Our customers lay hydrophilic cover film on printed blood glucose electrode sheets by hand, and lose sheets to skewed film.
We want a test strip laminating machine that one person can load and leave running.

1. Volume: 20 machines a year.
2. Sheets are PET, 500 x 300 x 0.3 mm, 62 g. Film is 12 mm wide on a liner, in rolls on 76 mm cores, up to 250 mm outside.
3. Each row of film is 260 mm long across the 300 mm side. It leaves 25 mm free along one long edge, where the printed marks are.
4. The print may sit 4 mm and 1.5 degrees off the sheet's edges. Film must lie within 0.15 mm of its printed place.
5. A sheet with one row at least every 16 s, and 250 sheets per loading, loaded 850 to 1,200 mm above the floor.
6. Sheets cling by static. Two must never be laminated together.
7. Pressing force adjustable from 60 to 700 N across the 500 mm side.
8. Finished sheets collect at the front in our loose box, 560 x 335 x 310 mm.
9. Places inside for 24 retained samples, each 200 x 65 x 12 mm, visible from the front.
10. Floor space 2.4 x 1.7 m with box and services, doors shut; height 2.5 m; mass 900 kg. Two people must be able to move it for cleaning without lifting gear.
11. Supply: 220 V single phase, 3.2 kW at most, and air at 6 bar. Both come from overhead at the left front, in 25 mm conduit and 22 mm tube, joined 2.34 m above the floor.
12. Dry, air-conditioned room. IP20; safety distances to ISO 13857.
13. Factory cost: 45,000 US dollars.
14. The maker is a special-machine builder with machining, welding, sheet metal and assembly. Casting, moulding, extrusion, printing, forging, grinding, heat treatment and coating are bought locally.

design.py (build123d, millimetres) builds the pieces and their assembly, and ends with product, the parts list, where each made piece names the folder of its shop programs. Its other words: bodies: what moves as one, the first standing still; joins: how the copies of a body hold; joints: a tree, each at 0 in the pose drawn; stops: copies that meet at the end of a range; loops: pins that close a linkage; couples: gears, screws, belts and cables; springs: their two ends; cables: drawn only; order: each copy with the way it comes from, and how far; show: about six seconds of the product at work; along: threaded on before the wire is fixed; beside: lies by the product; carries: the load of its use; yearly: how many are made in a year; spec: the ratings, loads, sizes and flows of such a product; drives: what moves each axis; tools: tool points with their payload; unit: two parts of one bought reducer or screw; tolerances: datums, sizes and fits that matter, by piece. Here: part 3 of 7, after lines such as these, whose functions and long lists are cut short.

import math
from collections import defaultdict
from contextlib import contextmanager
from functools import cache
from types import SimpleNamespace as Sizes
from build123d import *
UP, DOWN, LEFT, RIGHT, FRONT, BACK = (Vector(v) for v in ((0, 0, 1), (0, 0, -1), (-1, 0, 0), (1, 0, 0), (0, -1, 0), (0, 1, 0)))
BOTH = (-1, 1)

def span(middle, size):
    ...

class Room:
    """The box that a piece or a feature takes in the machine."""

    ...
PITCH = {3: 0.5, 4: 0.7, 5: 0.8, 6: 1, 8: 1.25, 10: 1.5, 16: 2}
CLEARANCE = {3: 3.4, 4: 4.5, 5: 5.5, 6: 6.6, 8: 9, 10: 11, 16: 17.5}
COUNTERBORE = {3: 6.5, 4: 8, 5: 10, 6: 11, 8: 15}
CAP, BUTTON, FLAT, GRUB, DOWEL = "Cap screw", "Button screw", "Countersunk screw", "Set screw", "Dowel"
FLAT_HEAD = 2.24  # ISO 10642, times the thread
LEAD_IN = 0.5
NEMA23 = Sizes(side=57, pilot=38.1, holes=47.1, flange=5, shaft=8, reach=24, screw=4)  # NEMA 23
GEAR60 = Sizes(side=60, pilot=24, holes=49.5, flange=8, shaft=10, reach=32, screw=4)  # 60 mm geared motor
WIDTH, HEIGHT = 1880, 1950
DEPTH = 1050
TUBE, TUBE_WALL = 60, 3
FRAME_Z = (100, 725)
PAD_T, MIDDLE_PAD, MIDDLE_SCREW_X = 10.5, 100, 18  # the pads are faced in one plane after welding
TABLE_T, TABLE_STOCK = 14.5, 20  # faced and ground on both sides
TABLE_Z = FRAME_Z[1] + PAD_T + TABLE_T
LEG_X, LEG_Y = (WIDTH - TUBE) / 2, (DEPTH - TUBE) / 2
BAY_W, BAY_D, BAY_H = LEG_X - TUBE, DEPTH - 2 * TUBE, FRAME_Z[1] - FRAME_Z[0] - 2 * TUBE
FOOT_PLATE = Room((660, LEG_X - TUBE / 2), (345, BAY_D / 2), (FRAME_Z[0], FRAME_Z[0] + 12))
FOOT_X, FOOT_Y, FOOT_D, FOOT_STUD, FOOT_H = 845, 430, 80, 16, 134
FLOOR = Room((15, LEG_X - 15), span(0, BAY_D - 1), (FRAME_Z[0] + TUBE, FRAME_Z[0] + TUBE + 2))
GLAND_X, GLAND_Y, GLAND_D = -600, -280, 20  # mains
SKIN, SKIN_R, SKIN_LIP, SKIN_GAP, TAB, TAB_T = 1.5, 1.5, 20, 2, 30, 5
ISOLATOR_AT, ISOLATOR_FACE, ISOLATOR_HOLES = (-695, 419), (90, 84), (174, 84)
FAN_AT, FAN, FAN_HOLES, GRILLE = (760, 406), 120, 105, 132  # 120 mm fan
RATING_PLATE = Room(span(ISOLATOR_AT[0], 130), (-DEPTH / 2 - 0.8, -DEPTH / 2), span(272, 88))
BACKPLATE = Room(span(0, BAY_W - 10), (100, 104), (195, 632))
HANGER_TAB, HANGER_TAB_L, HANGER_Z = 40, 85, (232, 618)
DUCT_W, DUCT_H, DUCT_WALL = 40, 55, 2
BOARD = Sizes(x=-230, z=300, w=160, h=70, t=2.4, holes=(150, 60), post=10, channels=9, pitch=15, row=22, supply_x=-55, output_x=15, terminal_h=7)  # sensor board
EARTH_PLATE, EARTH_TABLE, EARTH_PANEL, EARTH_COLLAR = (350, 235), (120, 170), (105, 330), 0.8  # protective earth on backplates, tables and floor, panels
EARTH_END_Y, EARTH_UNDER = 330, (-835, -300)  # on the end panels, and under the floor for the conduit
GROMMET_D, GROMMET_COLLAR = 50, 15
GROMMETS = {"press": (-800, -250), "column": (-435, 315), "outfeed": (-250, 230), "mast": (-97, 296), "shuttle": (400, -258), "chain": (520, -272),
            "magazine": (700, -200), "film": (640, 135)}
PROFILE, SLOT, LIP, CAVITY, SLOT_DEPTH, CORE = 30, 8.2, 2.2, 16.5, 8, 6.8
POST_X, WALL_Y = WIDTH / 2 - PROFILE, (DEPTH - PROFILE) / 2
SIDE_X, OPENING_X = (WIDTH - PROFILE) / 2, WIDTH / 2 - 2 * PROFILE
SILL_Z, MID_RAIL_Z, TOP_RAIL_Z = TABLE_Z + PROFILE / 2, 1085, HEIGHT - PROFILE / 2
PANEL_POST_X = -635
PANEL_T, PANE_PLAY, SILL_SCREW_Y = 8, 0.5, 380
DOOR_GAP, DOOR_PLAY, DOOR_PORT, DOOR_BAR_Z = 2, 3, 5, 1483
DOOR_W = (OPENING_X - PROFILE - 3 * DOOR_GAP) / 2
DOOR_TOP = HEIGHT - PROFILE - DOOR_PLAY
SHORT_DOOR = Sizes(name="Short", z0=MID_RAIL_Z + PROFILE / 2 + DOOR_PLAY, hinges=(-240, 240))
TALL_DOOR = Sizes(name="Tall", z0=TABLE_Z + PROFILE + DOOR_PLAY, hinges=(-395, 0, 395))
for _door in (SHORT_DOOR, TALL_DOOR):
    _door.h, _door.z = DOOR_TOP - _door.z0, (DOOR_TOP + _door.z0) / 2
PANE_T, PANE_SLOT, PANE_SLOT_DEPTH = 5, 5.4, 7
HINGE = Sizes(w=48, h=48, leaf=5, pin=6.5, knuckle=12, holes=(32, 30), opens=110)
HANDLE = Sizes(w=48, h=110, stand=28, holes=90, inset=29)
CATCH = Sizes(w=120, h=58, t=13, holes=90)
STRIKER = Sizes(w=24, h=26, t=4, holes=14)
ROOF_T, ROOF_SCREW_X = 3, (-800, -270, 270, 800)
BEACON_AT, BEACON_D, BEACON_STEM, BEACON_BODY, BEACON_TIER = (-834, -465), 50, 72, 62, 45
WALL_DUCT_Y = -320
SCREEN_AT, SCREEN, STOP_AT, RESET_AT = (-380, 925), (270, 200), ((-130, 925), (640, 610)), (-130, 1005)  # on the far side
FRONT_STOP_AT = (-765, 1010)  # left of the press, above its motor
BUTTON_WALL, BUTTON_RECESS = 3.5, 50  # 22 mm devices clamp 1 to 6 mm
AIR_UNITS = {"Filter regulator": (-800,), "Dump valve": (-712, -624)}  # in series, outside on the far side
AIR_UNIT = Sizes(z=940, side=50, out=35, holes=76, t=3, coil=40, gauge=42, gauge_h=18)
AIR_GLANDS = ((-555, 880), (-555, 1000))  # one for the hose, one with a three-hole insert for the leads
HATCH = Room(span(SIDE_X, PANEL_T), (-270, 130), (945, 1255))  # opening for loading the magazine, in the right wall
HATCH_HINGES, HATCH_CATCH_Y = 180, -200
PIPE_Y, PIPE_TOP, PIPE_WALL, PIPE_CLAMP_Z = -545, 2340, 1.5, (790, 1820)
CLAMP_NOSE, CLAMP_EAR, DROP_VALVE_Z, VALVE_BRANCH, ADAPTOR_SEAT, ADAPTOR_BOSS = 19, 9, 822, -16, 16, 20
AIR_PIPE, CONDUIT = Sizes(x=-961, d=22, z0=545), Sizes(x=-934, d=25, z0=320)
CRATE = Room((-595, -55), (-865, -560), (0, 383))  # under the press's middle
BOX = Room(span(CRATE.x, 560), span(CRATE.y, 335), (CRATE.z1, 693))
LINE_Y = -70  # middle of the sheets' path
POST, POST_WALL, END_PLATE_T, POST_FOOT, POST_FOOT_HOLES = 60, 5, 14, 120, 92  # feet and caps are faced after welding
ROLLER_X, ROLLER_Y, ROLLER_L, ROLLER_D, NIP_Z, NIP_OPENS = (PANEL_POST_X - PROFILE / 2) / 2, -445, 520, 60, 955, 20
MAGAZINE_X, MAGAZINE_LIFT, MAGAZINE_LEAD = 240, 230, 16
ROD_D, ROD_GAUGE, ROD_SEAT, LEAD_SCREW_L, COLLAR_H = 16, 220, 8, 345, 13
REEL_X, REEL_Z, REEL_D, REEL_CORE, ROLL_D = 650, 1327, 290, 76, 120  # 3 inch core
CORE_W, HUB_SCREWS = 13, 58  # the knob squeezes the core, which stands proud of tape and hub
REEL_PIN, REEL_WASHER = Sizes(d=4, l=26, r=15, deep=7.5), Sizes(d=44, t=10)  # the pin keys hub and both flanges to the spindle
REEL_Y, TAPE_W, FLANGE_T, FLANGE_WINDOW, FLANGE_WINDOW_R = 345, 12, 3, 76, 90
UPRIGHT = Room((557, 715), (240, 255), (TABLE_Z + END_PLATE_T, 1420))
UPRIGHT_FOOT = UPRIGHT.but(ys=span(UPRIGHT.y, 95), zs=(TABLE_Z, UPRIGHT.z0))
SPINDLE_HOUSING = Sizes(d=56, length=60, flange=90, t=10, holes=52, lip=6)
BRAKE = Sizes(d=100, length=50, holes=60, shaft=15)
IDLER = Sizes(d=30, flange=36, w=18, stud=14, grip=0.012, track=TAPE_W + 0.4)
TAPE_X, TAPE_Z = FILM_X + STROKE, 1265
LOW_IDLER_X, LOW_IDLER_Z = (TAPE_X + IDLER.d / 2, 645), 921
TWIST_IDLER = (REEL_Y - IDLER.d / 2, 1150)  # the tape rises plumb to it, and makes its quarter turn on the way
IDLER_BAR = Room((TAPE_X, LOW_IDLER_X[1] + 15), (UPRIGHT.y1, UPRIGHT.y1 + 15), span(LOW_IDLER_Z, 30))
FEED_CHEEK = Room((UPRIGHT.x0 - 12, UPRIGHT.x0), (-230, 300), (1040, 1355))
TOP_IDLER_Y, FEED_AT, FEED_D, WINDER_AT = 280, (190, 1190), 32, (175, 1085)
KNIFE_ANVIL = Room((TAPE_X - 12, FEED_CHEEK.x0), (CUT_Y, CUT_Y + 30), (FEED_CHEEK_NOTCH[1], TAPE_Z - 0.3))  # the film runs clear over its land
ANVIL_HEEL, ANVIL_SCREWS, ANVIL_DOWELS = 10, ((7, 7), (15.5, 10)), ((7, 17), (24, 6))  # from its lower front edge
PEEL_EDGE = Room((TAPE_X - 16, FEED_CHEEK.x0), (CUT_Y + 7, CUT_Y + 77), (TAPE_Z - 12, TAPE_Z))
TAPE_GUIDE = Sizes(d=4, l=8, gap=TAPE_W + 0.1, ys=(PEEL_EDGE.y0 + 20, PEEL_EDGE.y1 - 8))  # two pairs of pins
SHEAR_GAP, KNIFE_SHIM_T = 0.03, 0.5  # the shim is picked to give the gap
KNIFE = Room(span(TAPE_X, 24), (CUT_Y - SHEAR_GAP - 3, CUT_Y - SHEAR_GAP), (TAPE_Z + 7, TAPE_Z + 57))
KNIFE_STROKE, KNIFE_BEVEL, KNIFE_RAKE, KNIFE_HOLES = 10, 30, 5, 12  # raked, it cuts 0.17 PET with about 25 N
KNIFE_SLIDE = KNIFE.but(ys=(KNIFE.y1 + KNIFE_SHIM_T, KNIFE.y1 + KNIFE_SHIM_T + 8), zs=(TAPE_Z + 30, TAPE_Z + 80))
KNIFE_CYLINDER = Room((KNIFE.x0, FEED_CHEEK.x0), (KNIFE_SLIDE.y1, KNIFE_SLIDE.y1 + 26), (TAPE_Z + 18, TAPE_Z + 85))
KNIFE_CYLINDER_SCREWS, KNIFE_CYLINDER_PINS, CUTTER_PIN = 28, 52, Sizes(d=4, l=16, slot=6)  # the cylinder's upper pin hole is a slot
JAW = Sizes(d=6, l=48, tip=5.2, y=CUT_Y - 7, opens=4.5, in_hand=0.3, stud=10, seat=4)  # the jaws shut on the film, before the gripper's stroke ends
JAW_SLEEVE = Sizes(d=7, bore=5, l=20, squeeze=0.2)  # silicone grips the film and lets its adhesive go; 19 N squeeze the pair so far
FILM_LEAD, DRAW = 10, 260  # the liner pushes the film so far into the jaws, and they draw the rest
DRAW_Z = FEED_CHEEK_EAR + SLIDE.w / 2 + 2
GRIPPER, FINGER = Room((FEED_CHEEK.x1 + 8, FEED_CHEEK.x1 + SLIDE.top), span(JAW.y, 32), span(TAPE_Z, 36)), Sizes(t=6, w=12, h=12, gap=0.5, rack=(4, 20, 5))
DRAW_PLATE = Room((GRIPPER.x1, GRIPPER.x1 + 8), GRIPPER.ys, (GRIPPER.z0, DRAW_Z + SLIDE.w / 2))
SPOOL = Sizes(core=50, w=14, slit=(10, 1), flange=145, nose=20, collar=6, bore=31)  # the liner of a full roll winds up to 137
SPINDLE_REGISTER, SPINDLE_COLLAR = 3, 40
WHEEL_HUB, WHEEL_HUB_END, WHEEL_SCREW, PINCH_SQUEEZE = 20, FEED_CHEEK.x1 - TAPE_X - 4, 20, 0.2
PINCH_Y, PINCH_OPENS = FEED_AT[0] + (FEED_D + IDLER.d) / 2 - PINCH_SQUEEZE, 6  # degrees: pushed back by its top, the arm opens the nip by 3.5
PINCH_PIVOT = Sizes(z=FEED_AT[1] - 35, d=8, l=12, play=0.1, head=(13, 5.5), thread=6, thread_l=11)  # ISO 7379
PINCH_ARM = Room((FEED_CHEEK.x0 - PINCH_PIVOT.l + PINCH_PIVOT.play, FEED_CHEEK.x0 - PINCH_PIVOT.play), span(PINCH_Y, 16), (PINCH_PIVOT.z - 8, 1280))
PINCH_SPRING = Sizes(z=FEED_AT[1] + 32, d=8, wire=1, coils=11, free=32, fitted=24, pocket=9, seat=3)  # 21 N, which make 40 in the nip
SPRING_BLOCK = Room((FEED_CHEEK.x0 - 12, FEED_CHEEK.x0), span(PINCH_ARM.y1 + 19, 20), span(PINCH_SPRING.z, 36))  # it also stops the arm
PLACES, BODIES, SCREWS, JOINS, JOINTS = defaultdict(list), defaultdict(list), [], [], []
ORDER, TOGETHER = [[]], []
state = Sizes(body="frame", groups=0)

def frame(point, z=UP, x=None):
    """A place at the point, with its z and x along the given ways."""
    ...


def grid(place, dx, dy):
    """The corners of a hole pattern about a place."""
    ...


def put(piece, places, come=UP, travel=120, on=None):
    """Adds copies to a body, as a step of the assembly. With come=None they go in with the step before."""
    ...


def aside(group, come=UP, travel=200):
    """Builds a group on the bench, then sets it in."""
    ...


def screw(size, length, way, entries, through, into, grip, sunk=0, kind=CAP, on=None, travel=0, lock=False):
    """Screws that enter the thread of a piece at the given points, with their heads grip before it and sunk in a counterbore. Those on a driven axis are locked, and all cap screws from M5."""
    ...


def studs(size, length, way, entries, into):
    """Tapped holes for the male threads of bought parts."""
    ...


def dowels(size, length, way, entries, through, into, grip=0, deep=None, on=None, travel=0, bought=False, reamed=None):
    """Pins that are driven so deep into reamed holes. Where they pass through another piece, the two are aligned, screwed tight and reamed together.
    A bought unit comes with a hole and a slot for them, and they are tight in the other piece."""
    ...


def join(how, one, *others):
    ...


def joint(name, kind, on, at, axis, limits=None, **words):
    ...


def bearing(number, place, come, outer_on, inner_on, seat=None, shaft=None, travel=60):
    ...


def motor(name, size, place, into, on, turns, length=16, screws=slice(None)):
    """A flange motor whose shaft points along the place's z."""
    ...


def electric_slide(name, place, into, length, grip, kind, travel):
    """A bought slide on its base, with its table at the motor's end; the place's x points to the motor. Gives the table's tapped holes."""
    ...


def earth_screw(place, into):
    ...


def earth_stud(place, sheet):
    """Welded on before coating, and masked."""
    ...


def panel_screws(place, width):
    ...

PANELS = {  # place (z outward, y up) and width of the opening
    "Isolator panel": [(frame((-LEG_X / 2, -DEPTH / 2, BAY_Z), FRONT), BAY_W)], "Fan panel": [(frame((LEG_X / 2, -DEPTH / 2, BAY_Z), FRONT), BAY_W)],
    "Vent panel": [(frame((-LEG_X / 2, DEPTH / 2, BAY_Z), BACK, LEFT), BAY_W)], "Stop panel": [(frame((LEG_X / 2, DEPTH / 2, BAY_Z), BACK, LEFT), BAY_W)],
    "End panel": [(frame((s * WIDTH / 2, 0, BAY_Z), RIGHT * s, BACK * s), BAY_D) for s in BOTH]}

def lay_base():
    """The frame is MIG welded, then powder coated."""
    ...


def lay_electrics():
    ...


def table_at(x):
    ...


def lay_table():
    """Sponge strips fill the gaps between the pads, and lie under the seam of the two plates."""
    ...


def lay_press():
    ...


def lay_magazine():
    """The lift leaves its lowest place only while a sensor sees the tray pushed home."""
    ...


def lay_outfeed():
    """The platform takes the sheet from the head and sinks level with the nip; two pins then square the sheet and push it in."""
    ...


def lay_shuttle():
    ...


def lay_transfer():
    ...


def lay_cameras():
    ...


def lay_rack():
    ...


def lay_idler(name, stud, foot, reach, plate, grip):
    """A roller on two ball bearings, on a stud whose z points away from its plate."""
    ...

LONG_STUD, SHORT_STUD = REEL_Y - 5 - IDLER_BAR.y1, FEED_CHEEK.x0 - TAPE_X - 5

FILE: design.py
SPRING_FOOT = Vector(PINCH_ARM.x, PINCH_ARM.y1 - PINCH_SPRING.seat, PINCH_SPRING.z)


def lay_pinch():
    """A spring presses the pinch roller's arm against the feed roller, and takes up set and wear. A finger pushes the arm back to lay the liner in."""
    pivot, roller = (frame((x, PINCH_Y, z), LEFT) for x, z in ((FEED_CHEEK.x0, PINCH_PIVOT.z), (PINCH_ARM.x0, FEED_AT[1])))
    with aside("pinch arm", LEFT, 40):
        put("Pinch arm", PINCH_ARM.at, on="pinch arm")
        studs(6, 8, RIGHT, [roller.position], "Pinch arm")
        put("Pinch roller", roller, LEFT, 20, "pinch roller")
        put("Pinch stud", roller, None, on="pinch arm")
    studs(PINCH_PIVOT.thread, PINCH_PIVOT.thread_l, RIGHT, [pivot.position], "Feed cheek")
    put("Shoulder screw", pivot, LEFT, 30, "frame")
    put("Pinch spring", frame(SPRING_FOOT, BACK), BACK, 10)
    put("Spring block", SPRING_BLOCK.at, BACK, 15)
    screw(4, 20, RIGHT, grid(frame((FEED_CHEEK.x0, SPRING_BLOCK.y, SPRING_BLOCK.z), LEFT), 0, SPRING_BLOCK.dz - 12), "Spring block", "Feed cheek", SPRING_BLOCK.dx, lock=True)
    joint("pinch arm", "hinge", "frame", (PINCH_ARM.x, PINCH_Y, PINCH_PIVOT.z), LEFT, (0, PINCH_OPENS))
    joint("pinch roller", "hinge", "pinch arm", (TAPE_X, PINCH_Y, FEED_AT[1]), RIGHT)


def lay_spool():
    """The liner's end sticks in the slit of a loose core, which the knob squeezes between two flanges; its drag tightens the knob. Core and coil come off without tools."""
    seat = frame((TAPE_X + SPOOL.w / 2 + FLANGE_T, *WINDER_AT), LEFT)
    for piece, t in (("Spool flange", FLANGE_T), ("Liner core", SPOOL.w), ("Spool flange", FLANGE_T), ("Reel washer", REEL_WASHER.t)):
        put(piece, seat, LEFT, 32, "winder")
        seat = seat * Pos(0, 0, t)
    studs(8, 14, RIGHT, [(seat * Pos(0, 0, -1)).position], "Liner spool")
    put("Reel knob", seat, LEFT, 16)


def lay_cutter():
    """The liner turns back round the peel edge. The fixed blade stands on the supply's side, so the film's new end is never bent; the knife passes before it."""
    def fix(piece, screws, pins, kind=CAP, bought=False):
        screw(4, 20, LEFT, [(FEED_CHEEK.x0, y, z) for y, z in screws], "Feed cheek", piece, FEED_CHEEK.dx, kind=kind, lock=True)
        dowels(CUTTER_PIN.d, CUTTER_PIN.l, LEFT, [(FEED_CHEEK.x0, y, z) for y, z in pins], "Feed cheek", piece, FEED_CHEEK.dx, bought=bought)

    put("Knife anvil", KNIFE_ANVIL.at, LEFT, on="frame")
    fix("Knife anvil", *([(KNIFE_ANVIL.y0 + y, KNIFE_ANVIL.z0 + z) for y, z in holes] for holes in (ANVIL_SCREWS, ANVIL_DOWELS)))
    with aside("peel edge", LEFT, 60):
        put("Peel edge", PEEL_EDGE.at)
        dowels(TAPE_GUIDE.d, TAPE_GUIDE.l, DOWN, [(x, y, TAPE_Z) for x in span(TAPE_X, TAPE_GUIDE.gap + TAPE_GUIDE.d) for y in TAPE_GUIDE.ys], "", "Peel edge")
    fix("Peel edge", *([(y, PEEL_EDGE.z) for y in span(PEEL_EDGE.y1 - 24, pitch)] for pitch in (12, 34)))
    put("Knife slide", KNIFE_SLIDE.at, LEFT, 50, "knife")
    put("Knife cylinder", KNIFE_CYLINDER.at, None, on="frame")
    fix("Knife cylinder", *([(KNIFE_CYLINDER.y, z) for z in span(KNIFE_CYLINDER.z, pitch)] for pitch in (KNIFE_CYLINDER_SCREWS, KNIFE_CYLINDER_PINS)), kind=FLAT, bought=True)
    seat = frame((TAPE_X, KNIFE_SLIDE.y0, KNIFE.z1 - 10), FRONT)
    put("Knife shim", seat, FRONT, 20, "knife")
    put("Knife", frame((TAPE_X, KNIFE.y1, KNIFE.z0), FRONT), FRONT, 20)
    screw(3, 8, BACK, grid(seat, KNIFE_HOLES, 0), "Knife, Knife shim", "Knife slide", KNIFE.dy + KNIFE_SHIM_T, kind=FLAT)
    joint("knife", "slide", "frame", (TAPE_X, KNIFE_SLIDE.y1, KNIFE_SLIDE.z), UP, (-KNIFE_STROKE, 0))


def lay_draw():
    """A gripper takes the film's end and draws it out taut through the air, in step with the liner's feed. The film bar takes it from above."""
    holes = electric_slide("draw", frame((FEED_CHEEK.x1, JAW.y, DRAW_Z), RIGHT), "Feed cheek", 20, FEED_CHEEK.dx, FLAT, DRAW)
    fingers = {name: frame((GRIPPER.x0, JAW.y, TAPE_Z), LEFT, FRONT * s) for name, s in (("upper jaw", 1), ("lower jaw", -1))}
    with aside("gripper", RIGHT, 70):
        put("Gripper", GRIPPER.at, on="draw")
        for name, finger in fingers.items():
            put("Gripper finger", finger, None, on=name)
        for name, finger in fingers.items():
            foot = finger * Pos(0, (JAW_SLEEVE.d - JAW_SLEEVE.squeeze) / 2, FINGER.t)
            studs(3, JAW.seat, RIGHT, [foot.position], "Gripper finger")
            studs(3, JAW.stud - JAW.seat, LEFT, [foot.position], "Film jaw")
            put("Jaw stud", foot, LEFT, 10, name)
            join("press", put("Film jaw", foot, LEFT, 10), put("Jaw sleeve", foot * Pos(0, 0, JAW.l - JAW_SLEEVE.l), LEFT, JAW_SLEEVE.l + 5))
            joint(name, "slide", "draw", finger.position, finger.y_axis.direction, (-JAW.in_hand, JAW.opens))
        put("Draw plate", DRAW_PLATE.at, RIGHT, 20, "draw")
        screw(4, 16, LEFT, grid(frame((GRIPPER.x1, JAW.y, TAPE_Z), RIGHT), 0, 24), "Draw plate", "Gripper", DRAW_PLATE.dx)
    screw(4, 12, LEFT, holes, "Draw plate", "Slide table", DRAW_PLATE.dx)

def lay_film_unit():
    rear = frame((REEL_X, UPRIGHT.y1, REEL_Z), BACK)
    cheek = lambda y, z, x=FEED_CHEEK.x0: frame((x, y, z), LEFT)
    with aside("film unit", RIGHT, 300):
        put("Upright", UPRIGHT.at, on="frame")
        put("Upright foot", UPRIGHT_FOOT.at, DOWN)
        screw(8, 25, UP, [(UPRIGHT.x + x, UPRIGHT.y, UPRIGHT.z0) for x in (-60, 0, 60)], "Upright foot", "Upright", 6, END_PLATE_T - 6)
        with aside("spindle", BACK, 80):
            put("Spindle housing", rear)
            spindle = put("Reel spindle", rear, BACK, 130, "reel")
            bearing("6004", rear * Pos(0, 0, SPINDLE_HOUSING.length - SPINDLE_HOUSING.lip - 12), FRONT, "frame", "reel", shaft=spindle, travel=130)
            put("Spindle spacer", rear * Pos(0, 0, 12 - SPINDLE_REGISTER), FRONT, 130, "frame")
            bearing("6004", rear * Pos(0, 0, -SPINDLE_REGISTER), FRONT, "frame", "reel", shaft=spindle, travel=80)
        screw(5, 20, FRONT, grid(rear, SPINDLE_HOUSING.holes, SPINDLE_HOUSING.holes), "Spindle housing", "Upright", SPINDLE_HOUSING.t, on="frame")
        brake = frame((REEL_X, UPRIGHT.y0, REEL_Z), FRONT)
        join("clamp", put("Powder brake rotor", brake, FRONT, 60, "reel"), spindle)
        put("Powder brake", brake, None, on="frame")
        screw(4, 20, BACK, grid(brake * Rot(0, 0, 45), BRAKE.holes, BRAKE.holes), "Powder brake", "Upright", 10, BRAKE.length - 10, lock=True)
        core = frame((REEL_X, REEL_Y - CORE_W / 2, REEL_Z), BACK) * Rot(0, 0, -30)
        dowels(REEL_PIN.d, REEL_PIN.l, FRONT, [(core * Pos(0, REEL_PIN.r, -FLANGE_T)).position], "", "Reel spindle", deep=REEL_PIN.deep, on="reel")
        with aside("reel", BACK, 40):
            put("Reel flange", core * Pos(0, 0, -FLANGE_T), on="reel")
            put("Core hub", core, BACK, 40)
            screw(4, 12, BACK, grid(core, HUB_SCREWS, 0), "Reel flange", "Core hub", FLANGE_T, kind=BUTTON)
        put("Film roll", core, BACK, 40)
        put("Reel flange", core * Pos(0, 0, CORE_W), BACK, 40)
        put("Reel washer", core * Pos(0, 0, CORE_W + FLANGE_T), BACK, 20)
        studs(8, 14, FRONT, [(core * Pos(0, 0, CORE_W + FLANGE_T + REEL_WASHER.t - 1)).position], "Reel spindle")
        put("Reel knob", core * Pos(0, 0, CORE_W + FLANGE_T + REEL_WASHER.t), BACK, 30)
        joint("reel", "hinge", "frame", (rear * Pos(0, 0, 25)).position, BACK)
        with aside("idler bar", BACK, 20):
            put("Idler bar", IDLER_BAR.at, on="frame")
            for k, x in enumerate(LOW_IDLER_X):
                lay_idler(f"film idler {k + 1}", "Long stud", frame((x, IDLER_BAR.y1, LOW_IDLER_Z), BACK), LONG_STUD, "Idler bar", (9, IDLER_BAR.dy - 9))
        screw(6, 25, FRONT, grid(frame((IDLER_BAR.x, UPRIGHT.y1, LOW_IDLER_Z), BACK), 40, 0), "Idler bar", "Upright", IDLER_BAR.dy)
        with aside("feed", LEFT, 100):
            put("Feed cheek", FEED_CHEEK.at, on="frame")
            for k, (y, z) in enumerate((TWIST_IDLER, (TOP_IDLER_Y, TAPE_Z - IDLER.d / 2))):
                lay_idler(f"film idler {k + 3}", "Short stud", cheek(y, z), SHORT_STUD, "Feed cheek", (FEED_CHEEK.dx, 0))
            for name, size, (y, z), wheel in (("Feed", NEMA23, FEED_AT, "Feed roller"), ("Winder", GEAR60, WINDER_AT, "Liner spool")):
                motor(f"{name} motor", size, cheek(y, z, FEED_CHEEK.x1), "Feed cheek", "frame", name.lower())
                put(wheel, frame((TAPE_X, y, z), RIGHT), LEFT, 40, name.lower())
                flat, radius = size.shaft / 2 - 0.5, WHEEL_HUB / 2
                screw(4, 6, BACK, [(TAPE_X + WHEEL_SCREW, y - radius, z)], "", wheel, flat + 6 - radius, kind=GRUB)
                ORDER[-1][-1]["travel"] = radius + 5
                joint(name.lower(), "hinge", "frame", (FEED_CHEEK.x1, y, z), LEFT)  # the liner runs down behind both
            lay_pinch()
            lay_cutter()
            lay_draw()
        screw(6, 25, RIGHT, [(UPRIGHT.x0, UPRIGHT.y, z) for z in (1060, 1130, 1290, 1335)], "Feed cheek", "Upright", FEED_CHEEK.dx, on="frame")
        dowels(6, 16, RIGHT, [(UPRIGHT.x0, UPRIGHT.y, z) for z in (1095, 1312)], "Feed cheek", "Upright", FEED_CHEEK.dx)
        lay_spool()
    screw(8, 25, DOWN, grid(Pos(UPRIGHT.x, UPRIGHT.y, TABLE_Z), UPRIGHT.dx - 30, UPRIGHT_FOOT.dy - 26), "Upright foot", "Right table", END_PLATE_T, on="frame")
    dowels(8, 24, DOWN, grid(Pos(UPRIGHT.x, UPRIGHT.y - UPRIGHT_FOOT.dy / 2 + 13, TABLE_Z), UPRIGHT.dx - 70, 0), "Upright foot", "Right table", END_PLATE_T)


def lay_profile(piece, start, end, come, travel, ends=(), nuts=(), across=None):
    """A guard profile with the joining screws in its ends, and the nuts that slide into its slots: (point on the face, way into it)."""
    start, end = Vector(start), Vector(end)
    along = (end - start).normalized()
    with aside("profile", come, travel):
        name = put(piece, frame((start + end) / 2, along, across), on="frame")
        for point, way in ends:
            screw(8, 20, way, [point], "", piece, LIP, kind=BUTTON)
            ACCESS.append((Vector(point), way))
        if nuts:
            put("Slot nut", [frame(Vector(p) + way * LIP, way, along) for p, way in nuts], along, (end - start).length + 20)
    return name


ACCESS = []  # joining screws, for the key holes in the profiles that hold their heads


def hinge_places(side, door, hand):
    """The hinges of one door: x toward the door, z outward. hand is 1 where the hinges are at the left."""
    bay = -1 if door is SHORT_DOOR else 1
    x = bay * (OPENING_X + PROFILE) / 2 - hand * (DOOR_W + DOOR_GAP)
    return [frame((x, side * DEPTH / 2, door.z + z), BACK * side, RIGHT * hand) for z in door.hinges]


def post_leaf_holes(side, door, hand):
    return [p for place in hinge_places(side, door, hand) for p in grid(place * Pos(-HINGE.holes[0] / 2, 0), 0, HINGE.holes[1])]


CATCH_X = span(0, OPENING_X + PROFILE)
CLAMP_SCREW_X = -OPENING_X - PROFILE / 2


def lay_guard_wall(side):
    y, out, half = side * WALL_Y, BACK * side, PROFILE / 2
    hinge_nuts = lambda door, hand: [(p, -out) for p in post_leaf_holes(side, door, hand)]

    def rail(piece, x0, x1, z, come, travel, screwed=BOTH, nuts=()):
        return lay_profile(piece, (x0, y, z), (x1, y, z), come, travel, [((x, y, z), LEFT * s) for s, x in zip(BOTH, (x0, x1)) if s in screwed], nuts)

    with aside("guard wall", out, 100):
        z0, z1 = SILL_Z + half, TOP_RAIL_Z - half
        lay_profile("Middle post", (0, y, z0), (0, y, z1), UP, 0, [((s * half, y, z), way) for s in BOTH for z, way in ((z0, UP), (z1, DOWN))], hinge_nuts(SHORT_DOOR, -1) + hinge_nuts(TALL_DOOR, 1))
        rail("Mid rail" if side > 0 else "Outfeed rail", -OPENING_X, -PROFILE, MID_RAIL_Z, DOWN, 340)
        if side < 0:
            lay_profile("Panel post", (PANEL_POST_X, y, TABLE_Z), (PANEL_POST_X, y, MID_RAIL_Z - half), LEFT, 280, [((PANEL_POST_X, y, MID_RAIL_Z - half), DOWN)])
            put("Blank panel", frame(((PANEL_POST_X - half - OPENING_X) / 2, y, (SILL_Z + MID_RAIL_Z) / 2), FRONT), LEFT, 260)
            rail("Short sill", -OPENING_X, PANEL_POST_X - half, SILL_Z, DOWN, 40)
            rail("Front sill", -PROFILE, OPENING_X, SILL_Z, RIGHT, 80, (1,))
        else:
            put("Screen panel", frame((-(OPENING_X + PROFILE) / 2, y, (SILL_Z + MID_RAIL_Z) / 2), BACK, LEFT), LEFT, 880)
            rail("Rear sill", -OPENING_X, OPENING_X, SILL_Z, RIGHT, 1800, (1,))
            screw(8, 20, RIGHT, [(-OPENING_X, y, SILL_Z)], "", "Rear sill", LIP, kind=BUTTON)
            ACCESS.append((Vector(-OPENING_X, y, SILL_Z), RIGHT))
        nuts = [((x, y, HEIGHT), DOWN) for x in ROOF_SCREW_X] + [((x + dx, y - side * half, TOP_RAIL_Z), out) for x in CATCH_X for dx in span(0, CATCH.holes)]
        rail("Top rail", -OPENING_X, OPENING_X, TOP_RAIL_Z, RIGHT, 960, (1,), nuts)
        screw(8, 20, RIGHT, [(-OPENING_X, y, TOP_RAIL_Z)], "", "Top rail", LIP, kind=BUTTON)
        ACCESS.append((Vector(-OPENING_X, y, TOP_RAIL_Z), RIGHT))
        clamps = [((CLAMP_SCREW_X, -DEPTH / 2, z), BACK) for z in PIPE_CLAMP_Z if side < 0]
        lay_profile("Left post", (-POST_X, y, TABLE_Z), (-POST_X, y, HEIGHT), UP, 1220, nuts=hinge_nuts(SHORT_DOOR, 1) + clamps)
        lay_profile("Right post", (POST_X, y, TABLE_Z), (POST_X, y, HEIGHT), UP, 1220, nuts=hinge_nuts(TALL_DOOR, -1))
    screw(6, 30, DOWN, [(x, y, TABLE_Z) for x in (120, 760)], "Front sill" if side < 0 else "Rear sill", "Right table", PROFILE - SLOT_DEPTH, SLOT_DEPTH, BUTTON)


STRIPS = {  # black cover strips in the outer slots: length, and for each copy the profile, the side, x, z and its way
    "Post strip": (HEIGHT - TABLE_Z, [(f"{p} post-{n}", side, s * SIDE_X, (HEIGHT + TABLE_Z) / 2, UP) for n, side in ((1, -1), (2, 1)) for p, s in (("Left", -1), ("Right", 1))]),
    "Left hinge strip": (HEIGHT - TABLE_Z, [(f"Left post-{n}", side, PROFILE - SIDE_X, (HEIGHT + TABLE_Z) / 2, UP) for n, side in ((1, -1), (2, 1))]),
    "Right hinge strip": (HEIGHT - TABLE_Z, [(f"Right post-{n}", side, SIDE_X - PROFILE, (HEIGHT + TABLE_Z) / 2, UP) for n, side in ((1, -1), (2, 1))]),
    "Short door strip": (TOP_RAIL_Z - SILL_Z - PROFILE, [(f"Middle post-{n}", side, -PROFILE / 2, (HEIGHT + TABLE_Z) / 2, UP) for n, side in ((1, -1), (2, 1))]),
    "Tall door strip": (TOP_RAIL_Z - SILL_Z - PROFILE, [(f"Middle post-{n}", side, PROFILE / 2, (HEIGHT + TABLE_Z) / 2, UP) for n, side in ((1, -1), (2, 1))]),
    "Long strip": (2 * OPENING_X, [("Top rail-1", -1, 0, TOP_RAIL_Z, RIGHT), ("Top rail-2", 1, 0, TOP_RAIL_Z, RIGHT), ("Rear sill-1", 1, 0, SILL_Z, RIGHT)]),
    "Mid strip": (OPENING_X - PROFILE, [(rail, side, -(OPENING_X + PROFILE) / 2, MID_RAIL_Z, RIGHT) for rail, side in (("Outfeed rail-1", -1), ("Mid rail-1", 1))]),
    "Sill strip": (OPENING_X + PROFILE, [("Front sill-1", -1, (OPENING_X - PROFILE) / 2, SILL_Z, RIGHT)]),
    "Short sill strip": (OPENING_X + PANEL_POST_X - PROFILE / 2, [("Short sill-1", -1, (PANEL_POST_X - PROFILE / 2 - OPENING_X) / 2, SILL_Z, RIGHT)]),
    "Panel post strip": (MID_RAIL_Z - SILL_Z, [("Panel post-1", -1, PANEL_POST_X, (SILL_Z + MID_RAIL_Z - PROFILE) / 2, UP)])}
HINGE_STRIPS = "Left hinge strip, Right hinge strip, Short door strip, Tall door strip"
DOORS = []


def lay_door(side, door, hand):
    name = f"{'front' if side < 0 else 'rear'} {door.name.lower()} door {'left' if hand > 0 else 'right'}"
    hinges, out, inward, y, half = hinge_places(side, door, hand), BACK * side, RIGHT * hand, side * WALL_Y, PROFILE / 2
    edge = hinges[0].position.X + hand * DOOR_GAP / 2
    at = lambda along, z: Vector(edge + hand * along, y, z)
    bars = [door.z0 + half, DOOR_TOP - half] if door is SHORT_DOOR else [door.z0 + half, DOOR_BAR_Z, DOOR_TOP - half]
    panes = ["Short pane"] if door is SHORT_DOOR else ["Lower pane", "Upper pane"]
    stile, meeting = (f"Short {which} stile" if door is SHORT_DOOR else f"Tall {which} stile {'A' if hand * side < 0 else 'B'}" for which in ("hinge", "meeting"))
    with aside("door", out, 80):
        put(stile, frame(at(half, door.z), UP * (-hand * side if door is SHORT_DOOR else 1), inward), on=name)
        for k, z in enumerate(bars):
            if k:
                put(panes[k - 1], frame(at(DOOR_W / 2, (z + bars[k - 1]) / 2), FRONT * hand, inward), UP, z - bars[k - 1])
            put("Door bar" if z == DOOR_BAR_Z else "Door rail", frame(at(DOOR_W / 2, z), inward, DOWN if k else UP), UP, 30)
        put(meeting, frame(at(DOOR_W - half, door.z), UP * (hand * side if door is SHORT_DOOR else 1), -inward), inward, 30)
        for piece, along, way in ((stile, PROFILE, inward), (meeting, DOOR_W - PROFILE, -inward)):
            for rail in ("Door rail", "Door bar"):
                if entries := [at(along, z) for z in bars if (z == DOOR_BAR_Z) == (rail == "Door bar")]:
                    screw(6, 45, way, entries, piece, rail, PROFILE, kind=FLAT)
        striker = frame(at(DOOR_W - half, DOOR_TOP - half) - out * half, -out)
        put("Door striker", striker, -out, 10)
        screw(4, 10, out, grid(striker, 0, STRIKER.holes), "Door striker", meeting, STRIKER.t, kind=FLAT)
        handle = frame(at(DOOR_W - PROFILE - HANDLE.inset, door.z) + out * PANE_T / 2, out, inward)
        put("Door handle", handle, out, 20)
        screw(5, 16, out, grid(handle, 0, HANDLE.holes), panes[0], "Door handle", PANE_T, kind=BUTTON)
        put("Hinge leaf", hinges, out, 20)
        put("Hinge post leaf", hinges, None, on="frame")
        screw(5, 16, -out, [p for place in hinges for p in grid(place * Pos(HINGE.holes[0] / 2, 0), 0, HINGE.holes[1])], "Hinge leaf", stile, HINGE.leaf, kind=FLAT, on=name)
    screw(5, 12, -out, [p - out * LIP for p in post_leaf_holes(side, door, hand)], "Hinge post leaf, " + HINGE_STRIPS, "Slot nut", HINGE.leaf + LIP, kind=FLAT, on="frame")
    joint(name, "hinge", "frame", (hinges[0] * Pos(0, 0, HINGE.pin)).position, UP * hand * side, (0, HINGE.opens))
    DOORS.append(name)


def bolt_through(size, length, place, pattern, through, grip, kind, on=None):
    """Screws through a plastic sheet, with their nuts on its far side, where the place lies."""
    way, points = -place.z_axis.direction, grid(place, *pattern)
    screw(size, length, way, points, through, f"Nut M{size}", grip, kind=kind, on=on)
    put(f"Nut M{size}", [frame(p, way) for p in points], way, 15)


def lay_hatch():
    """It opens like a door, and its switch lies in the same circuit."""
    hinges = [frame((HATCH.x1, HATCH.y1 - DOOR_GAP / 2, z), RIGHT, FRONT) for z in span(HATCH.z, HATCH_HINGES)]
    catch = frame((HATCH.x0, HATCH_CATCH_Y, HATCH.z1 + PROFILE / 2), LEFT, BACK)
    put("Door catch", catch, LEFT, 30, "frame")
    bolt_through(5, 30, catch * Pos(0, 0, -PANEL_T), (CATCH.holes, 0), "Door catch, Hatch pane", CATCH.t + PANEL_T, BUTTON)
    with aside("hatch", RIGHT, 60):
        put("Hatch", HATCH.at, on="hatch")
        striker = frame((HATCH.x0, HATCH_CATCH_Y, HATCH.z1 - DOOR_PLAY - PROFILE / 2), LEFT)
        put("Door striker", striker, LEFT, 10)
        bolt_through(4, 16, striker * Pos(0, 0, -PANEL_T), (0, STRIKER.holes), "Door striker, Hatch", STRIKER.t + PANEL_T, FLAT)
        handle = frame((HATCH.x1, HATCH.y0 + HANDLE.inset + 6, HATCH.z), RIGHT, FRONT)
        put("Door handle", handle, RIGHT, 20)
        screw(5, 16, RIGHT, grid(handle, 0, HANDLE.holes), "Hatch", "Door handle", PANEL_T, kind=BUTTON)
        put("Hinge leaf", hinges, RIGHT, 20)
        put("Hinge post leaf", hinges, None, on="frame")
        for place in hinges:
            bolt_through(5, 20, place * Pos(HINGE.holes[0] / 2, 0, -PANEL_T), (0, HINGE.holes[1]), "Hinge leaf, Hatch", HINGE.leaf + PANEL_T, FLAT, "hatch")
    for place in hinges:
        bolt_through(5, 20, place * Pos(-HINGE.holes[0] / 2, 0, -PANEL_T), (0, HINGE.holes[1]), "Hinge post leaf, Hatch pane", HINGE.leaf + PANEL_T, FLAT, "frame")
    joint("hatch", "hinge", "frame", (hinges[0] * Pos(0, 0, HINGE.pin)).position, UP, (0, HINGE.opens))


def lay_guard():
    for side in BOTH:
        lay_guard_wall(side)
    inner = WALL_Y - PROFILE / 2
    for s in BOTH:
        for piece, z in (("Side sill", SILL_Z), ("Side rail", TOP_RAIL_Z)):
            nuts = [((s * SIDE_X, y, HEIGHT), DOWN) for y in span(0, DEPTH / 2) if z > SILL_Z] + [((PROFILE / 2 - SIDE_X, WALL_DUCT_Y, z), LEFT)] * (s < 0)
            lay_profile(piece, (s * SIDE_X, -inner, z), (s * SIDE_X, inner, z), UP, HEIGHT + 40 - z, [((s * SIDE_X, t * inner, z), FRONT * t) for t in BOTH], nuts)
            if z == SILL_Z:
                screw(6, 30, DOWN, grid(Pos(s * SIDE_X, 0, TABLE_Z), 0, 2 * SILL_SCREW_Y), piece, table_at(s), PROFILE - SLOT_DEPTH, SLOT_DEPTH, BUTTON)
                put("Side pane" if s < 0 else "Hatch pane", frame((s * SIDE_X, 0, (HEIGHT + TABLE_Z) / 2), RIGHT), UP, 1200)
    put("Wall duct", frame((PROFILE / 2 - SIDE_X, WALL_DUCT_Y, (HEIGHT + TABLE_Z) / 2), RIGHT, UP), RIGHT, 20)
    screw(5, 8, LEFT, [(PROFILE / 2 - SIDE_X - LIP, WALL_DUCT_Y, z) for z in (SILL_Z, TOP_RAIL_Z)], "Wall duct", "Slot nut", DUCT_WALL + LIP, kind=BUTTON)
    for side in BOTH:
        catches = [frame((x, side * inner, TOP_RAIL_Z), FRONT * side, LEFT * side) for x in CATCH_X]
        put("Door catch", catches, FRONT * side, 30)
        screw(5, 20, BACK * side, [p + BACK * side * LIP for c in catches for p in grid(c, CATCH.holes, 0)], "Door catch", "Slot nut", CATCH.t + LIP, kind=BUTTON)
    for piece, (_, copies) in STRIPS.items():
        for profile, side, x, z, along in copies:
            join("snap", put(piece, frame((x, side * DEPTH / 2, z), FRONT * side, along), BACK * side, 10), profile)
    screen = frame((SCREEN_AT[0], WALL_Y + PANEL_T / 2, SCREEN_AT[1]), BACK, LEFT)
    put("Touch screen", screen, BACK, 70)
    screw(4, 16, BACK, grid(screen, SCREEN[0] - 14, SCREEN[1] - 14), "Screen panel", "Touch screen", PANEL_T, travel=70)
    lay_stop_button(STOP_AT[0], WALL_Y + PANEL_T / 2, BUTTON_WALL)
    lay_stop_button(FRONT_STOP_AT, -WALL_Y - PANEL_T / 2, BUTTON_WALL, FRONT)
    put("Reset button", frame((RESET_AT[0], WALL_Y + PANEL_T / 2, RESET_AT[1]), BACK), BACK, 70)
    put("Stop button nut", frame((RESET_AT[0], WALL_Y + PANEL_T / 2 - BUTTON_WALL, RESET_AT[1]), FRONT), FRONT, 60)
    for piece, xs in AIR_UNITS.items():
        for unit in (frame((x, WALL_Y + PANEL_T / 2, AIR_UNIT.z), BACK, LEFT) for x in xs):
            put(piece, unit, BACK, 30)
            bolt_through(4, 16, unit * Pos(0, 0, -PANEL_T), (AIR_UNIT.holes, 0), f"{piece}, Screen panel", AIR_UNIT.t + PANEL_T, CAP)
    for x, z in AIR_GLANDS:
        put("Bulkhead gland", frame((x, WALL_Y + PANEL_T / 2, z), BACK), BACK, 30)
        put("Gland nut", frame((x, WALL_Y + PANEL_T / 2 - BUTTON_WALL, z), FRONT), FRONT, 30)
    lay_hatch()
    with aside("roof", UP, 60):
        put("Roof", Pos(0, 0, HEIGHT))
        beacon = Pos(*BEACON_AT, HEIGHT + ROOF_T)
        put("Beacon", beacon, UP, 40)
        for k, colour in enumerate(("Green", "Amber", "Red")):
            put(f"{colour} lamp", beacon * Pos(0, 0, BEACON_STEM + BEACON_BODY + k * BEACON_TIER), None)
        put("Nut M16", frame((*BEACON_AT, HEIGHT), DOWN), DOWN, 30)
    entries = [(x, s * WALL_Y, HEIGHT - LIP) for x in ROOF_SCREW_X for s in BOTH] + grid(Pos(0, 0, HEIGHT - LIP), 2 * SIDE_X, DEPTH / 2)
    screw(5, 10, DOWN, entries, "Roof", "Slot nut", ROOF_T + LIP, kind=BUTTON)
    for side in BOTH:
        for door in (SHORT_DOOR, TALL_DOOR):
            for hand in BOTH:
                lay_door(side, door, hand)


def lay_stop_button(at, y, wall, out=BACK):
    place = frame((at[0], y, at[1]), out)
    put("Stop button", place, out, 70, "frame")
    put("Stop button collar", place, None)
    put("Stop button nut", frame(place.position - out * wall, -out), -out, 60)


def lay_skins():
    for piece, openings in PANELS.items():
        for place, width in openings:
            out = place.z_axis.direction
            with aside("panel", out, 120):
                panel = put(piece, place, on="frame")
                at = place.position - out * SKIN + (BACK * EARTH_END_Y if piece == "End panel" else RIGHT * math.copysign(EARTH_PANEL[0], place.position.X))
                earth_stud(frame((at.X, at.Y, EARTH_PANEL[1]), -out, UP.cross(-out)), panel)
                if piece == "Isolator panel":
                    switch = frame((ISOLATOR_AT[0], SKIN - DEPTH / 2, ISOLATOR_AT[1]), FRONT)
                    put("Isolator", switch, BACK, 60)
                    put("Isolator dial", switch, None)
                    put("Isolator knob", switch, None)
                    screw(4, 12, BACK, grid(switch, *ISOLATOR_HOLES), piece, "Isolator", SKIN, kind=BUTTON, lock=True)
                    join("glue", put("Rating plate", RATING_PLATE.at, FRONT, 10), panel)
                if piece == "Fan panel":
                    fan = frame((FAN_AT[0], SKIN - DEPTH / 2, FAN_AT[1]), BACK)
                    put("Fan", fan, BACK, 20)
                    put("Fan grille", frame((FAN_AT[0], -DEPTH / 2, FAN_AT[1]), FRONT), FRONT, 20)
                    screw(4, 16, BACK, grid(fan, FAN_HOLES, FAN_HOLES), "Fan grille, Fan panel", "Fan", SKIN + 4, 6)
                if piece == "Stop panel":
                    lay_stop_button(STOP_AT[1], DEPTH / 2, SKIN)
            screw(5, 8, -out, [p - out * SKIN for p in panel_screws(place, width)], piece, "Panel tab", SKIN, kind=BUTTON)


def lay_supply():
    """The drops for air and mains, and what catches the finished sheets."""
    for z in PIPE_CLAMP_Z:
        put("Pipe clamp", Pos(CONDUIT.x, PIPE_Y, z), FRONT, 30, "frame")
        screw(5, 16, BACK, [(CLAMP_SCREW_X, LIP - DEPTH / 2, z)], "Pipe clamp, Left hinge strip", "Slot nut", CLAMP_EAR + LIP, kind=BUTTON)
    join("clamp", put("Drop valve", Pos(AIR_PIPE.x, PIPE_Y, DROP_VALVE_Z), LEFT, 40), "Air pipe-1")  # a spare tap, not yet pierced
    for piece, pipe in (("Air pipe", AIR_PIPE), ("Conduit", CONDUIT)):
        put(piece, Pos(pipe.x, PIPE_Y, pipe.z0), UP, PIPE_CLAMP_Z[1] - pipe.z0 + 20)
        screw(5, 6, BACK, [(pipe.x, PIPE_Y - CLAMP_NOSE, z) for z in PIPE_CLAMP_Z], "", "Pipe clamp", 6 - CLAMP_NOSE + pipe.d / 2, kind=GRUB)
    join("press", put("Conduit bush", Pos(CONDUIT.x, PIPE_Y, PIPE_TOP), UP, 30), "Conduit-1")
    with aside("adaptor", DOWN, 30):
        put("Conduit adaptor", Pos(CONDUIT.x, PIPE_Y, CONDUIT.z0))
        earth_screw(frame((CONDUIT.x + ADAPTOR_BOSS, PIPE_Y, CONDUIT.z0 - ADAPTOR_SEAT / 2), RIGHT, FRONT), "Conduit adaptor")
    screw(5, 6, BACK, [(CONDUIT.x, PIPE_Y - CLAMP_NOSE, CONDUIT.z0 + ADAPTOR_SEAT / 2)], "", "Conduit adaptor", 6 - CLAMP_NOSE + CONDUIT.d / 2, kind=GRUB)
    valve = Pos(AIR_PIPE.x, PIPE_Y, AIR_PIPE.z0)
    join("crimp", put("Ball valve", valve, DOWN, 30), "Air pipe-1")
    put("Valve lever", valve, None)
    crate = put("Crate", CRATE.at, FRONT)
    box = put("Box", Pos(BOX.x, BOX.y, BOX.z0))
    put("Box latch", [frame((BOX.x + s * BOX.dx / 2, BOX.y, BOX.z1), UP, RIGHT * s) for s in BOTH], None)
    join("rests", box, crate)
    join("rests", put("Sheet stack", Pos(BOX.x, BOX.y, BOX.z0 + 2.5), UP, 340), box)


for _lay in (lay_base, lay_electrics, lay_table, lay_press, lay_magazine, lay_outfeed, lay_shuttle, lay_transfer, lay_cameras, lay_rack, lay_film_unit, lay_guard, lay_skins, lay_supply):
    state.body = "frame"
    _lay()


# ================================================================ features
CUT = Mode.SUBTRACT
ON_Z = (Align.CENTER, Align.CENTER, Align.MIN)


def layout(piece):
    """Inside it, features are placed by the machine's sizes; the piece keeps its own origin."""
    return Locations(PLACES[piece][0].inverse())


def block(room, mode=Mode.ADD):
    with Locations(room.at):
        Box(*room.size, mode=mode)


def slab(w, h, z0, z1, at=((0, 0),), mode=Mode.ADD):
    with Locations(*[(x, y, min(z0, z1)) for x, y in at]):
        Box(w, h, abs(z1 - z0), align=ON_Z, mode=mode)


def rod(d, z0, z1, at=((0, 0),), mode=Mode.ADD):
    with Locations(*[(x, y, min(z0, z1)) for x, y in at]):
        Cylinder(d / 2, abs(z1 - z0), align=ON_Z, mode=mode)


def bore(d, points, way, depth, lead_in=False, mode=CUT):
    with Locations(*[frame(p, way) for p in points]):
        Cylinder(d / 2, depth, align=ON_Z, mode=mode)
        if lead_in:
            Cone(d / 2 + LEAD_IN, d / 2, LEAD_IN, align=ON_Z, mode=mode)


def prism(sketch, place, depth, mode=Mode.ADD):
    with Locations(*(place if isinstance(place, list) else [place])):
        add(extrude(sketch, depth, dir=UP, mode=Mode.PRIVATE), mode=mode)


def rounded(w, h, r):
    with BuildSketch() as sketch:
        SlotOverall(max(w, h), min(w, h), rotation=90 * (h > w)) if 2 * r >= min(w, h) else RectangleRounded(w, h, r)
    return sketch.sketch


def outline(*corners):
    """A polygon; a corner (x, y, r) is rounded."""
    area = sum(a[0] * b[1] - a[1] * b[0] for a, b in zip(corners, corners[1:] + corners[:1]))
    with BuildSketch() as sketch:
        Polygon(*[c[:2] for c in (corners if area > 0 else corners[::-1])], align=None)
        for r in {c[2] for c in corners if len(c) > 2}:
            fillet([sketch.vertices().sort_by_distance((*c[:2], 0))[0] for c in corners if c[2:] == (r,)], r)
    return sketch.sketch


def mirrored(half):
    """A symmetric outline's corners from those of its right half."""
    return [*half, *[(-x, *rest) for x, *rest in half[::-1]]]


def bent(path, t, r):
    """The section of a bent sheet along its middle line."""
    path, sides = [Vector(p) for p in path], {-1: [], 1: []}
    for k, p in enumerate(path):
        a, b = ((path[i + 1] - path[i]).normalized() for i in (max(k - 1, 0), min(k, len(path) - 2)))
        mitre, turn = UP.cross(a + b) / (1 + a.dot(b)), a.cross(b).Z
        for s in BOTH:
            corner = p + mitre * s * t / 2
            sides[s].append((corner.X, corner.Y, *([r if s * turn > 0 else r + t] if abs(turn) > 1e-6 else [])))
    return outline(*sides[1], *sides[-1][::-1])


def spin(*steps, mode=Mode.ADD):
    """Revolves a half section, given as (diameter, z), about z."""
    revolve(Plane.XZ * outline(*[(d / 2, z) for d, z in steps]), Axis.Z, mode=mode)


def shaft(z, *steps, edge=LEAD_IN):
    """A stepped shaft from z on: (diameter, z of its end), with both ends chamfered."""
    half = [(0, z), (steps[0][0] - 2 * edge, z)]
    for k, (d, end) in enumerate(steps):
        half += [(d, z + edge * (k == 0)), (d, end - edge * (k == len(steps) - 1))]
        z = end
    spin(*half, (steps[-1][0] - 2 * edge, z), (0, z))


def hexagon(flats, z0, z1, mode=Mode.ADD):
    with BuildSketch() as sketch:
        RegularPolygon(flats / 2, 6, major_radius=False)
    prism(sketch.sketch, Pos(0, 0, z0), z1 - z0, mode)


def across_x(x):
    """The place of a section in (y, z) that is extruded along x."""
    return frame((x, 0, 0), RIGHT)


def met_by(piece, box, screws):
    """Where the screws of one set meet the piece, in its own coordinates: (entry of the thread, way)."""
    found = {}
    for place in PLACES[piece]:
        back = place.inverse()
        for entry in screws.entries:
            p = (back * Pos(entry)).position
            way = (back * Pos(entry + screws.way)).position - p
            reach = (0.5, 0.5) if piece == screws.into else (-screws.grip + 0.2, -0.2)
            ends = [p + way * t for t in reach]
            if all(min(e[i] for e in map(tuple, ends)) < tuple(box.max)[i] and max(e[i] for e in map(tuple, ends)) > tuple(box.min)[i] for i in range(3)):
                found[tuple(round(v, 2) for v in (*p, *way))] = p, way
    return list(found.values())


TAPPED = defaultdict(list)  # by piece: size, entry, way and depth of each thread, as its function drew them


def thread_depth(part, screws, entry, way):
    """The tap goes 1.5 pitches past the screw's tip, or right through where too little wall would stay behind the drill."""
    tip, pitch = screws.length - screws.grip, PITCH[screws.size]
    walls = sorted((p - entry).dot(way) for p, normal in part.find_intersection_points(Axis(entry - way, way)) if normal.dot(way) > 0)
    behind = next((w for w in walls if w > tip - 0.01), None)
    inside = walls and any(0 < w for w in walls) and part.is_inside(entry + way * (tip - 0.02))
    if walls and not inside:
        return max((w + 1 for w in walls if w < tip), default=tip)
    if behind and behind < tip + 3.5 * pitch + 0.3 * screws.size + 1.5:
        return behind + 0.3 * (screws.kind == GRUB)
    return math.ceil(2 * (tip + 1.5 * pitch)) / 2


def dowel_holes(piece, part, pins, met):
    for p, way in met:
        if piece != pins.into:
            bore(pins.size, [p - way * pins.grip], way, pins.grip, True)
            continue
        behind = min((t for q, normal in part.find_intersection_points(Axis(p - way, way)) if normal.dot(way) > 0 and (t := (q - p).dot(way)) > 1), default=math.inf)
        bore(pins.reamed, [p], way, behind if behind < pins.deep + 4.5 else pins.deep + 1, True)


def screw_holes(piece, builder, deep=None):
    """The clearance holes, counterbores, countersinks, threads and dowel holes of all that the layout leads through or into the piece. deep: a catalogue's depth of thread."""
    box, TAPPED[piece] = builder.part.bounding_box(), []
    for screws in SCREWS:
        if piece not in (*screws.through, screws.into) or not (met := met_by(piece, box, screws)):
            continue
        size = screws.size
        if screws.kind == DOWEL:
            dowel_holes(piece, builder.part, screws, met)
            continue
        if piece == screws.into:
            depths = [deep or thread_depth(builder.part, screws, p, way) for p, way in met]
            TAPPED[piece] += [(size, p, way, depth) for (p, way), depth in zip(met, depths) if not any((p - q).length < 0.01 for _, q, _, _ in TAPPED[piece])]
            for depth in set(depths):
                with Locations(*[frame(p, way) for (p, way), d in zip(met, depths) if d == depth]):
                    rod(size, -1, depth, mode=CUT)
            continue
        with Locations(*[frame(p - way * screws.grip, way) for p, way in met]):
            rod(CLEARANCE[size], 0, screws.grip, mode=CUT)
            if screws.sunk:
                rod(COUNTERBORE[size], -screws.sunk, 0, mode=CUT)
            if screws.kind == FLAT and piece == screws.through[0]:
                Cone(FLAT_HEAD * size / 2, CLEARANCE[size] / 2, (FLAT_HEAD * size - CLEARANCE[size]) / 2, align=ON_Z, mode=CUT)


# ================================================================ cabinet
def box_tube(size, wall, z0, z1, vent):
    with BuildPart() as tube:
        with BuildSketch(Plane.XY.offset(z0)):
            RectangleRounded(size, size, wall)
            Rectangle(size - 2 * wall, size - 2 * wall, mode=CUT)
        extrude(amount=z1 - z0)
        if vent:
            bore(CLEARANCE[6], [vent * (size / 2) + UP * (z0 + z1) / 2], -vent, wall)  # lets the welding gas out
    return tube.part


def flat_plate(piece, w, h, z0, z1, at=(0, 0)):
    with BuildPart() as plate:
        slab(w, h, z0, z1, [at])
        screw_holes(piece, plate)
    return plate.part


def drilled_block(piece, room):
    with BuildPart() as plate:
        Box(*room.size)
        screw_holes(piece, plate)
    return plate.part


def make_leg():
    return box_tube(TUBE, TUBE_WALL, *span(0, FRAME_Z[1] - FRAME_Z[0]), None)


def make_cross_tube():
    return box_tube(TUBE, TUBE_WALL, *span(0, BAY_D), BACK)


def make_long_tube():
    return box_tube(TUBE, TUBE_WALL, *span(0, BAY_W), FRONT)


def make_foot_plate():
    with BuildPart() as plate:
        Box(*FOOT_PLATE.size)
        with layout("Foot plate"):
            rod(CLEARANCE[FOOT_STUD], *FOOT_PLATE.zs, [(-FOOT_X, -FOOT_Y)], CUT)
        screw_holes("Foot plate", plate)
    return plate.part


def make_floor():
    with BuildPart() as floor:
        Box(*FLOOR.size)
        with layout("Floor"):
            rod(GLAND_D + 0.5, *FLOOR.zs, [(GLAND_X, GLAND_Y)], CUT)
    return floor.part


def make_backplate_tab():
    return flat_plate("Backplate tab", HANGER_TAB, HANGER_TAB_L, 0, TAB_T, (0, FLOOR.z1 - HANGER_Z[0] + HANGER_TAB_L / 2))


def make_panel_tab():
    return flat_plate("Panel tab", TAB, TAB, 0, TAB_T)


def make_pad():
    return flat_plate("Pad", TUBE, TUBE, 0, PAD_T)


def make_middle_pad():
    return flat_plate("Middle pad", MIDDLE_PAD, TUBE, 0, PAD_T)


def make_control_backplate():
    return drilled_block("Control backplate", BACKPLATE)


def make_drive_backplate():
    return drilled_block("Drive backplate", BACKPLATE)

def table_plate(piece, side):
    with BuildPart() as table:
        Box(WIDTH / 2 - 0.5, DEPTH, TABLE_T)
        with layout(piece):
            bore(GROMMET_D, [(x, y, TABLE_Z) for x, y in GROMMETS.values() if x * side > 0], DOWN, TABLE_T)
            lift_x = MAGAZINE_X if side > 0 else ROLLER_X
            bore(ROD_D + 3, [(x, LINE_Y, TABLE_Z) for x in span(lift_x, ROD_GAUGE)], DOWN, TABLE_T)
            bore(NEMA23.pilot + 0.5, [(lift_x, LINE_Y, TABLE_Z)], DOWN, TABLE_T)
        screw_holes(piece, table)
    return table.part


def make_left_table():
    return table_plate("Left table", -1)


def make_right_table():
    return table_plate("Right table", 1)


def fold_lip(length, half, height):
    """Folds a lip down from the edge y = half of a sheet whose face is z = 0, with a relief at each end."""
    zone, relief = SKIN + SKIN_R + 1, 2
    slab(length + 2 * relief, zone, -SKIN, 0, [(0, half - zone / 2)], CUT)
    prism(bent([(half - zone, -SKIN / 2), (half - SKIN / 2, -SKIN / 2), (half - SKIN / 2, -height)], SKIN, SKIN_R), across_x(-length / 2), length)


def panel(piece, windows=lambda: None):
    """A flush panel: its face is z = 0, and a lip is folded in along each edge, clear of the corner tabs."""
    w, h = PANELS[piece][0][1] - 2 * SKIN_GAP, BAY_H - 2 * SKIN_GAP
    with BuildPart() as sheet:
        slab(w, h, -SKIN, 0)
        for turn, length, half in ((0, w, h / 2), (90, h, w / 2), (180, w, h / 2), (270, h, w / 2)):
            with Locations(Rot(0, 0, turn)):
                fold_lip(length - 2 * (TAB + 4), half, SKIN_LIP)
        with layout(piece):
            windows()
        screw_holes(piece, sheet)
    return sheet.part


def make_isolator_panel():
    return panel("Isolator panel", lambda: block(Room(span(ISOLATOR_AT[0], ISOLATOR_FACE[0] + 1), span(-DEPTH / 2, 10), span(ISOLATOR_AT[1], ISOLATOR_FACE[1] + 1)), CUT))


def make_fan_panel():
    return panel("Fan panel", lambda: bore(FAN - 6, [(FAN_AT[0], -DEPTH / 2, FAN_AT[1])], BACK, SKIN))


def make_vent_panel():
    slots = [frame((-LEG_X / 2 + x, DEPTH / 2, z), FRONT) for x in span(0, 140) for z in range(220, 340, 14)]
    return panel("Vent panel", lambda: prism(rounded(120, 4, 2), slots, SKIN, CUT))


def make_stop_panel():
    return panel("Stop panel", lambda: bore(22.5, [(STOP_AT[1][0], DEPTH / 2, STOP_AT[1][1])], FRONT, SKIN))  # 22 mm push button


def make_end_panel():
    return panel("End panel")


def make_rating_plate():
    with BuildPart() as plate:
        prism(rounded(RATING_PLATE.dx, RATING_PLATE.dz, 3), frame((0, RATING_PLATE.dy / 2, 0), FRONT), RATING_PLATE.dy)
    return plate.part


def make_sensor_board():
    with BuildPart() as board:
        prism(rounded(BOARD.w, BOARD.h, 2), Pos(), BOARD.t)
        rod(3.2, 0, BOARD.t, [(p.X, p.Y) for p in grid(Pos(), *BOARD.holes)], CUT)
    return board.part


# ================================================================ guard
def slotted_section(cells):
    face, floor = PROFILE / 2, PROFILE / 2 - SLOT_DEPTH
    seat = COUNTERBORE[6] / 2 + 0.25
    slot = outline(*mirrored([(SLOT / 2, face + 1), (SLOT / 2, face - LIP), (CAVITY / 2, face - LIP), (CAVITY / 2, floor + CAVITY / 2 - seat), (seat, floor)]))
    cores = [(k - (cells - 1) / 2) * PROFILE for k in range(cells)]
    with BuildSketch() as section:
        RectangleRounded(cells * PROFILE, PROFILE, 2)
        with Locations(*[Pos(x, 0) * Rot(0, 0, a) for x in cores for a in (0, 180)], Pos(cores[0], 0) * Rot(0, 0, 90), Pos(cores[-1], 0) * Rot(0, 0, 270)):
            add(slot, mode=CUT)
        if cells == 2:
            waist, neck = face - floor, face - CAVITY / 2 - 2
            add(outline(*mirrored([(neck, LIP - face), (neck, neck - waist - seat), (waist, -seat), (waist, seat), (neck, seat + waist - neck), (neck, face - LIP)])), mode=CUT)
        fillet([v for v in section.vertices() if abs(v.X) < cells * face - 2.1 or abs(v.Y) < face - 2.1], 0.5)
        with Locations(*[(x, 0) for x in cores]):
            Circle(CORE / 2, mode=CUT)
        with GridLocations(cells * PROFILE - 6.8, PROFILE - 6.8, 2, 2):
            Circle(1.6, mode=CUT)
    return section.sketch
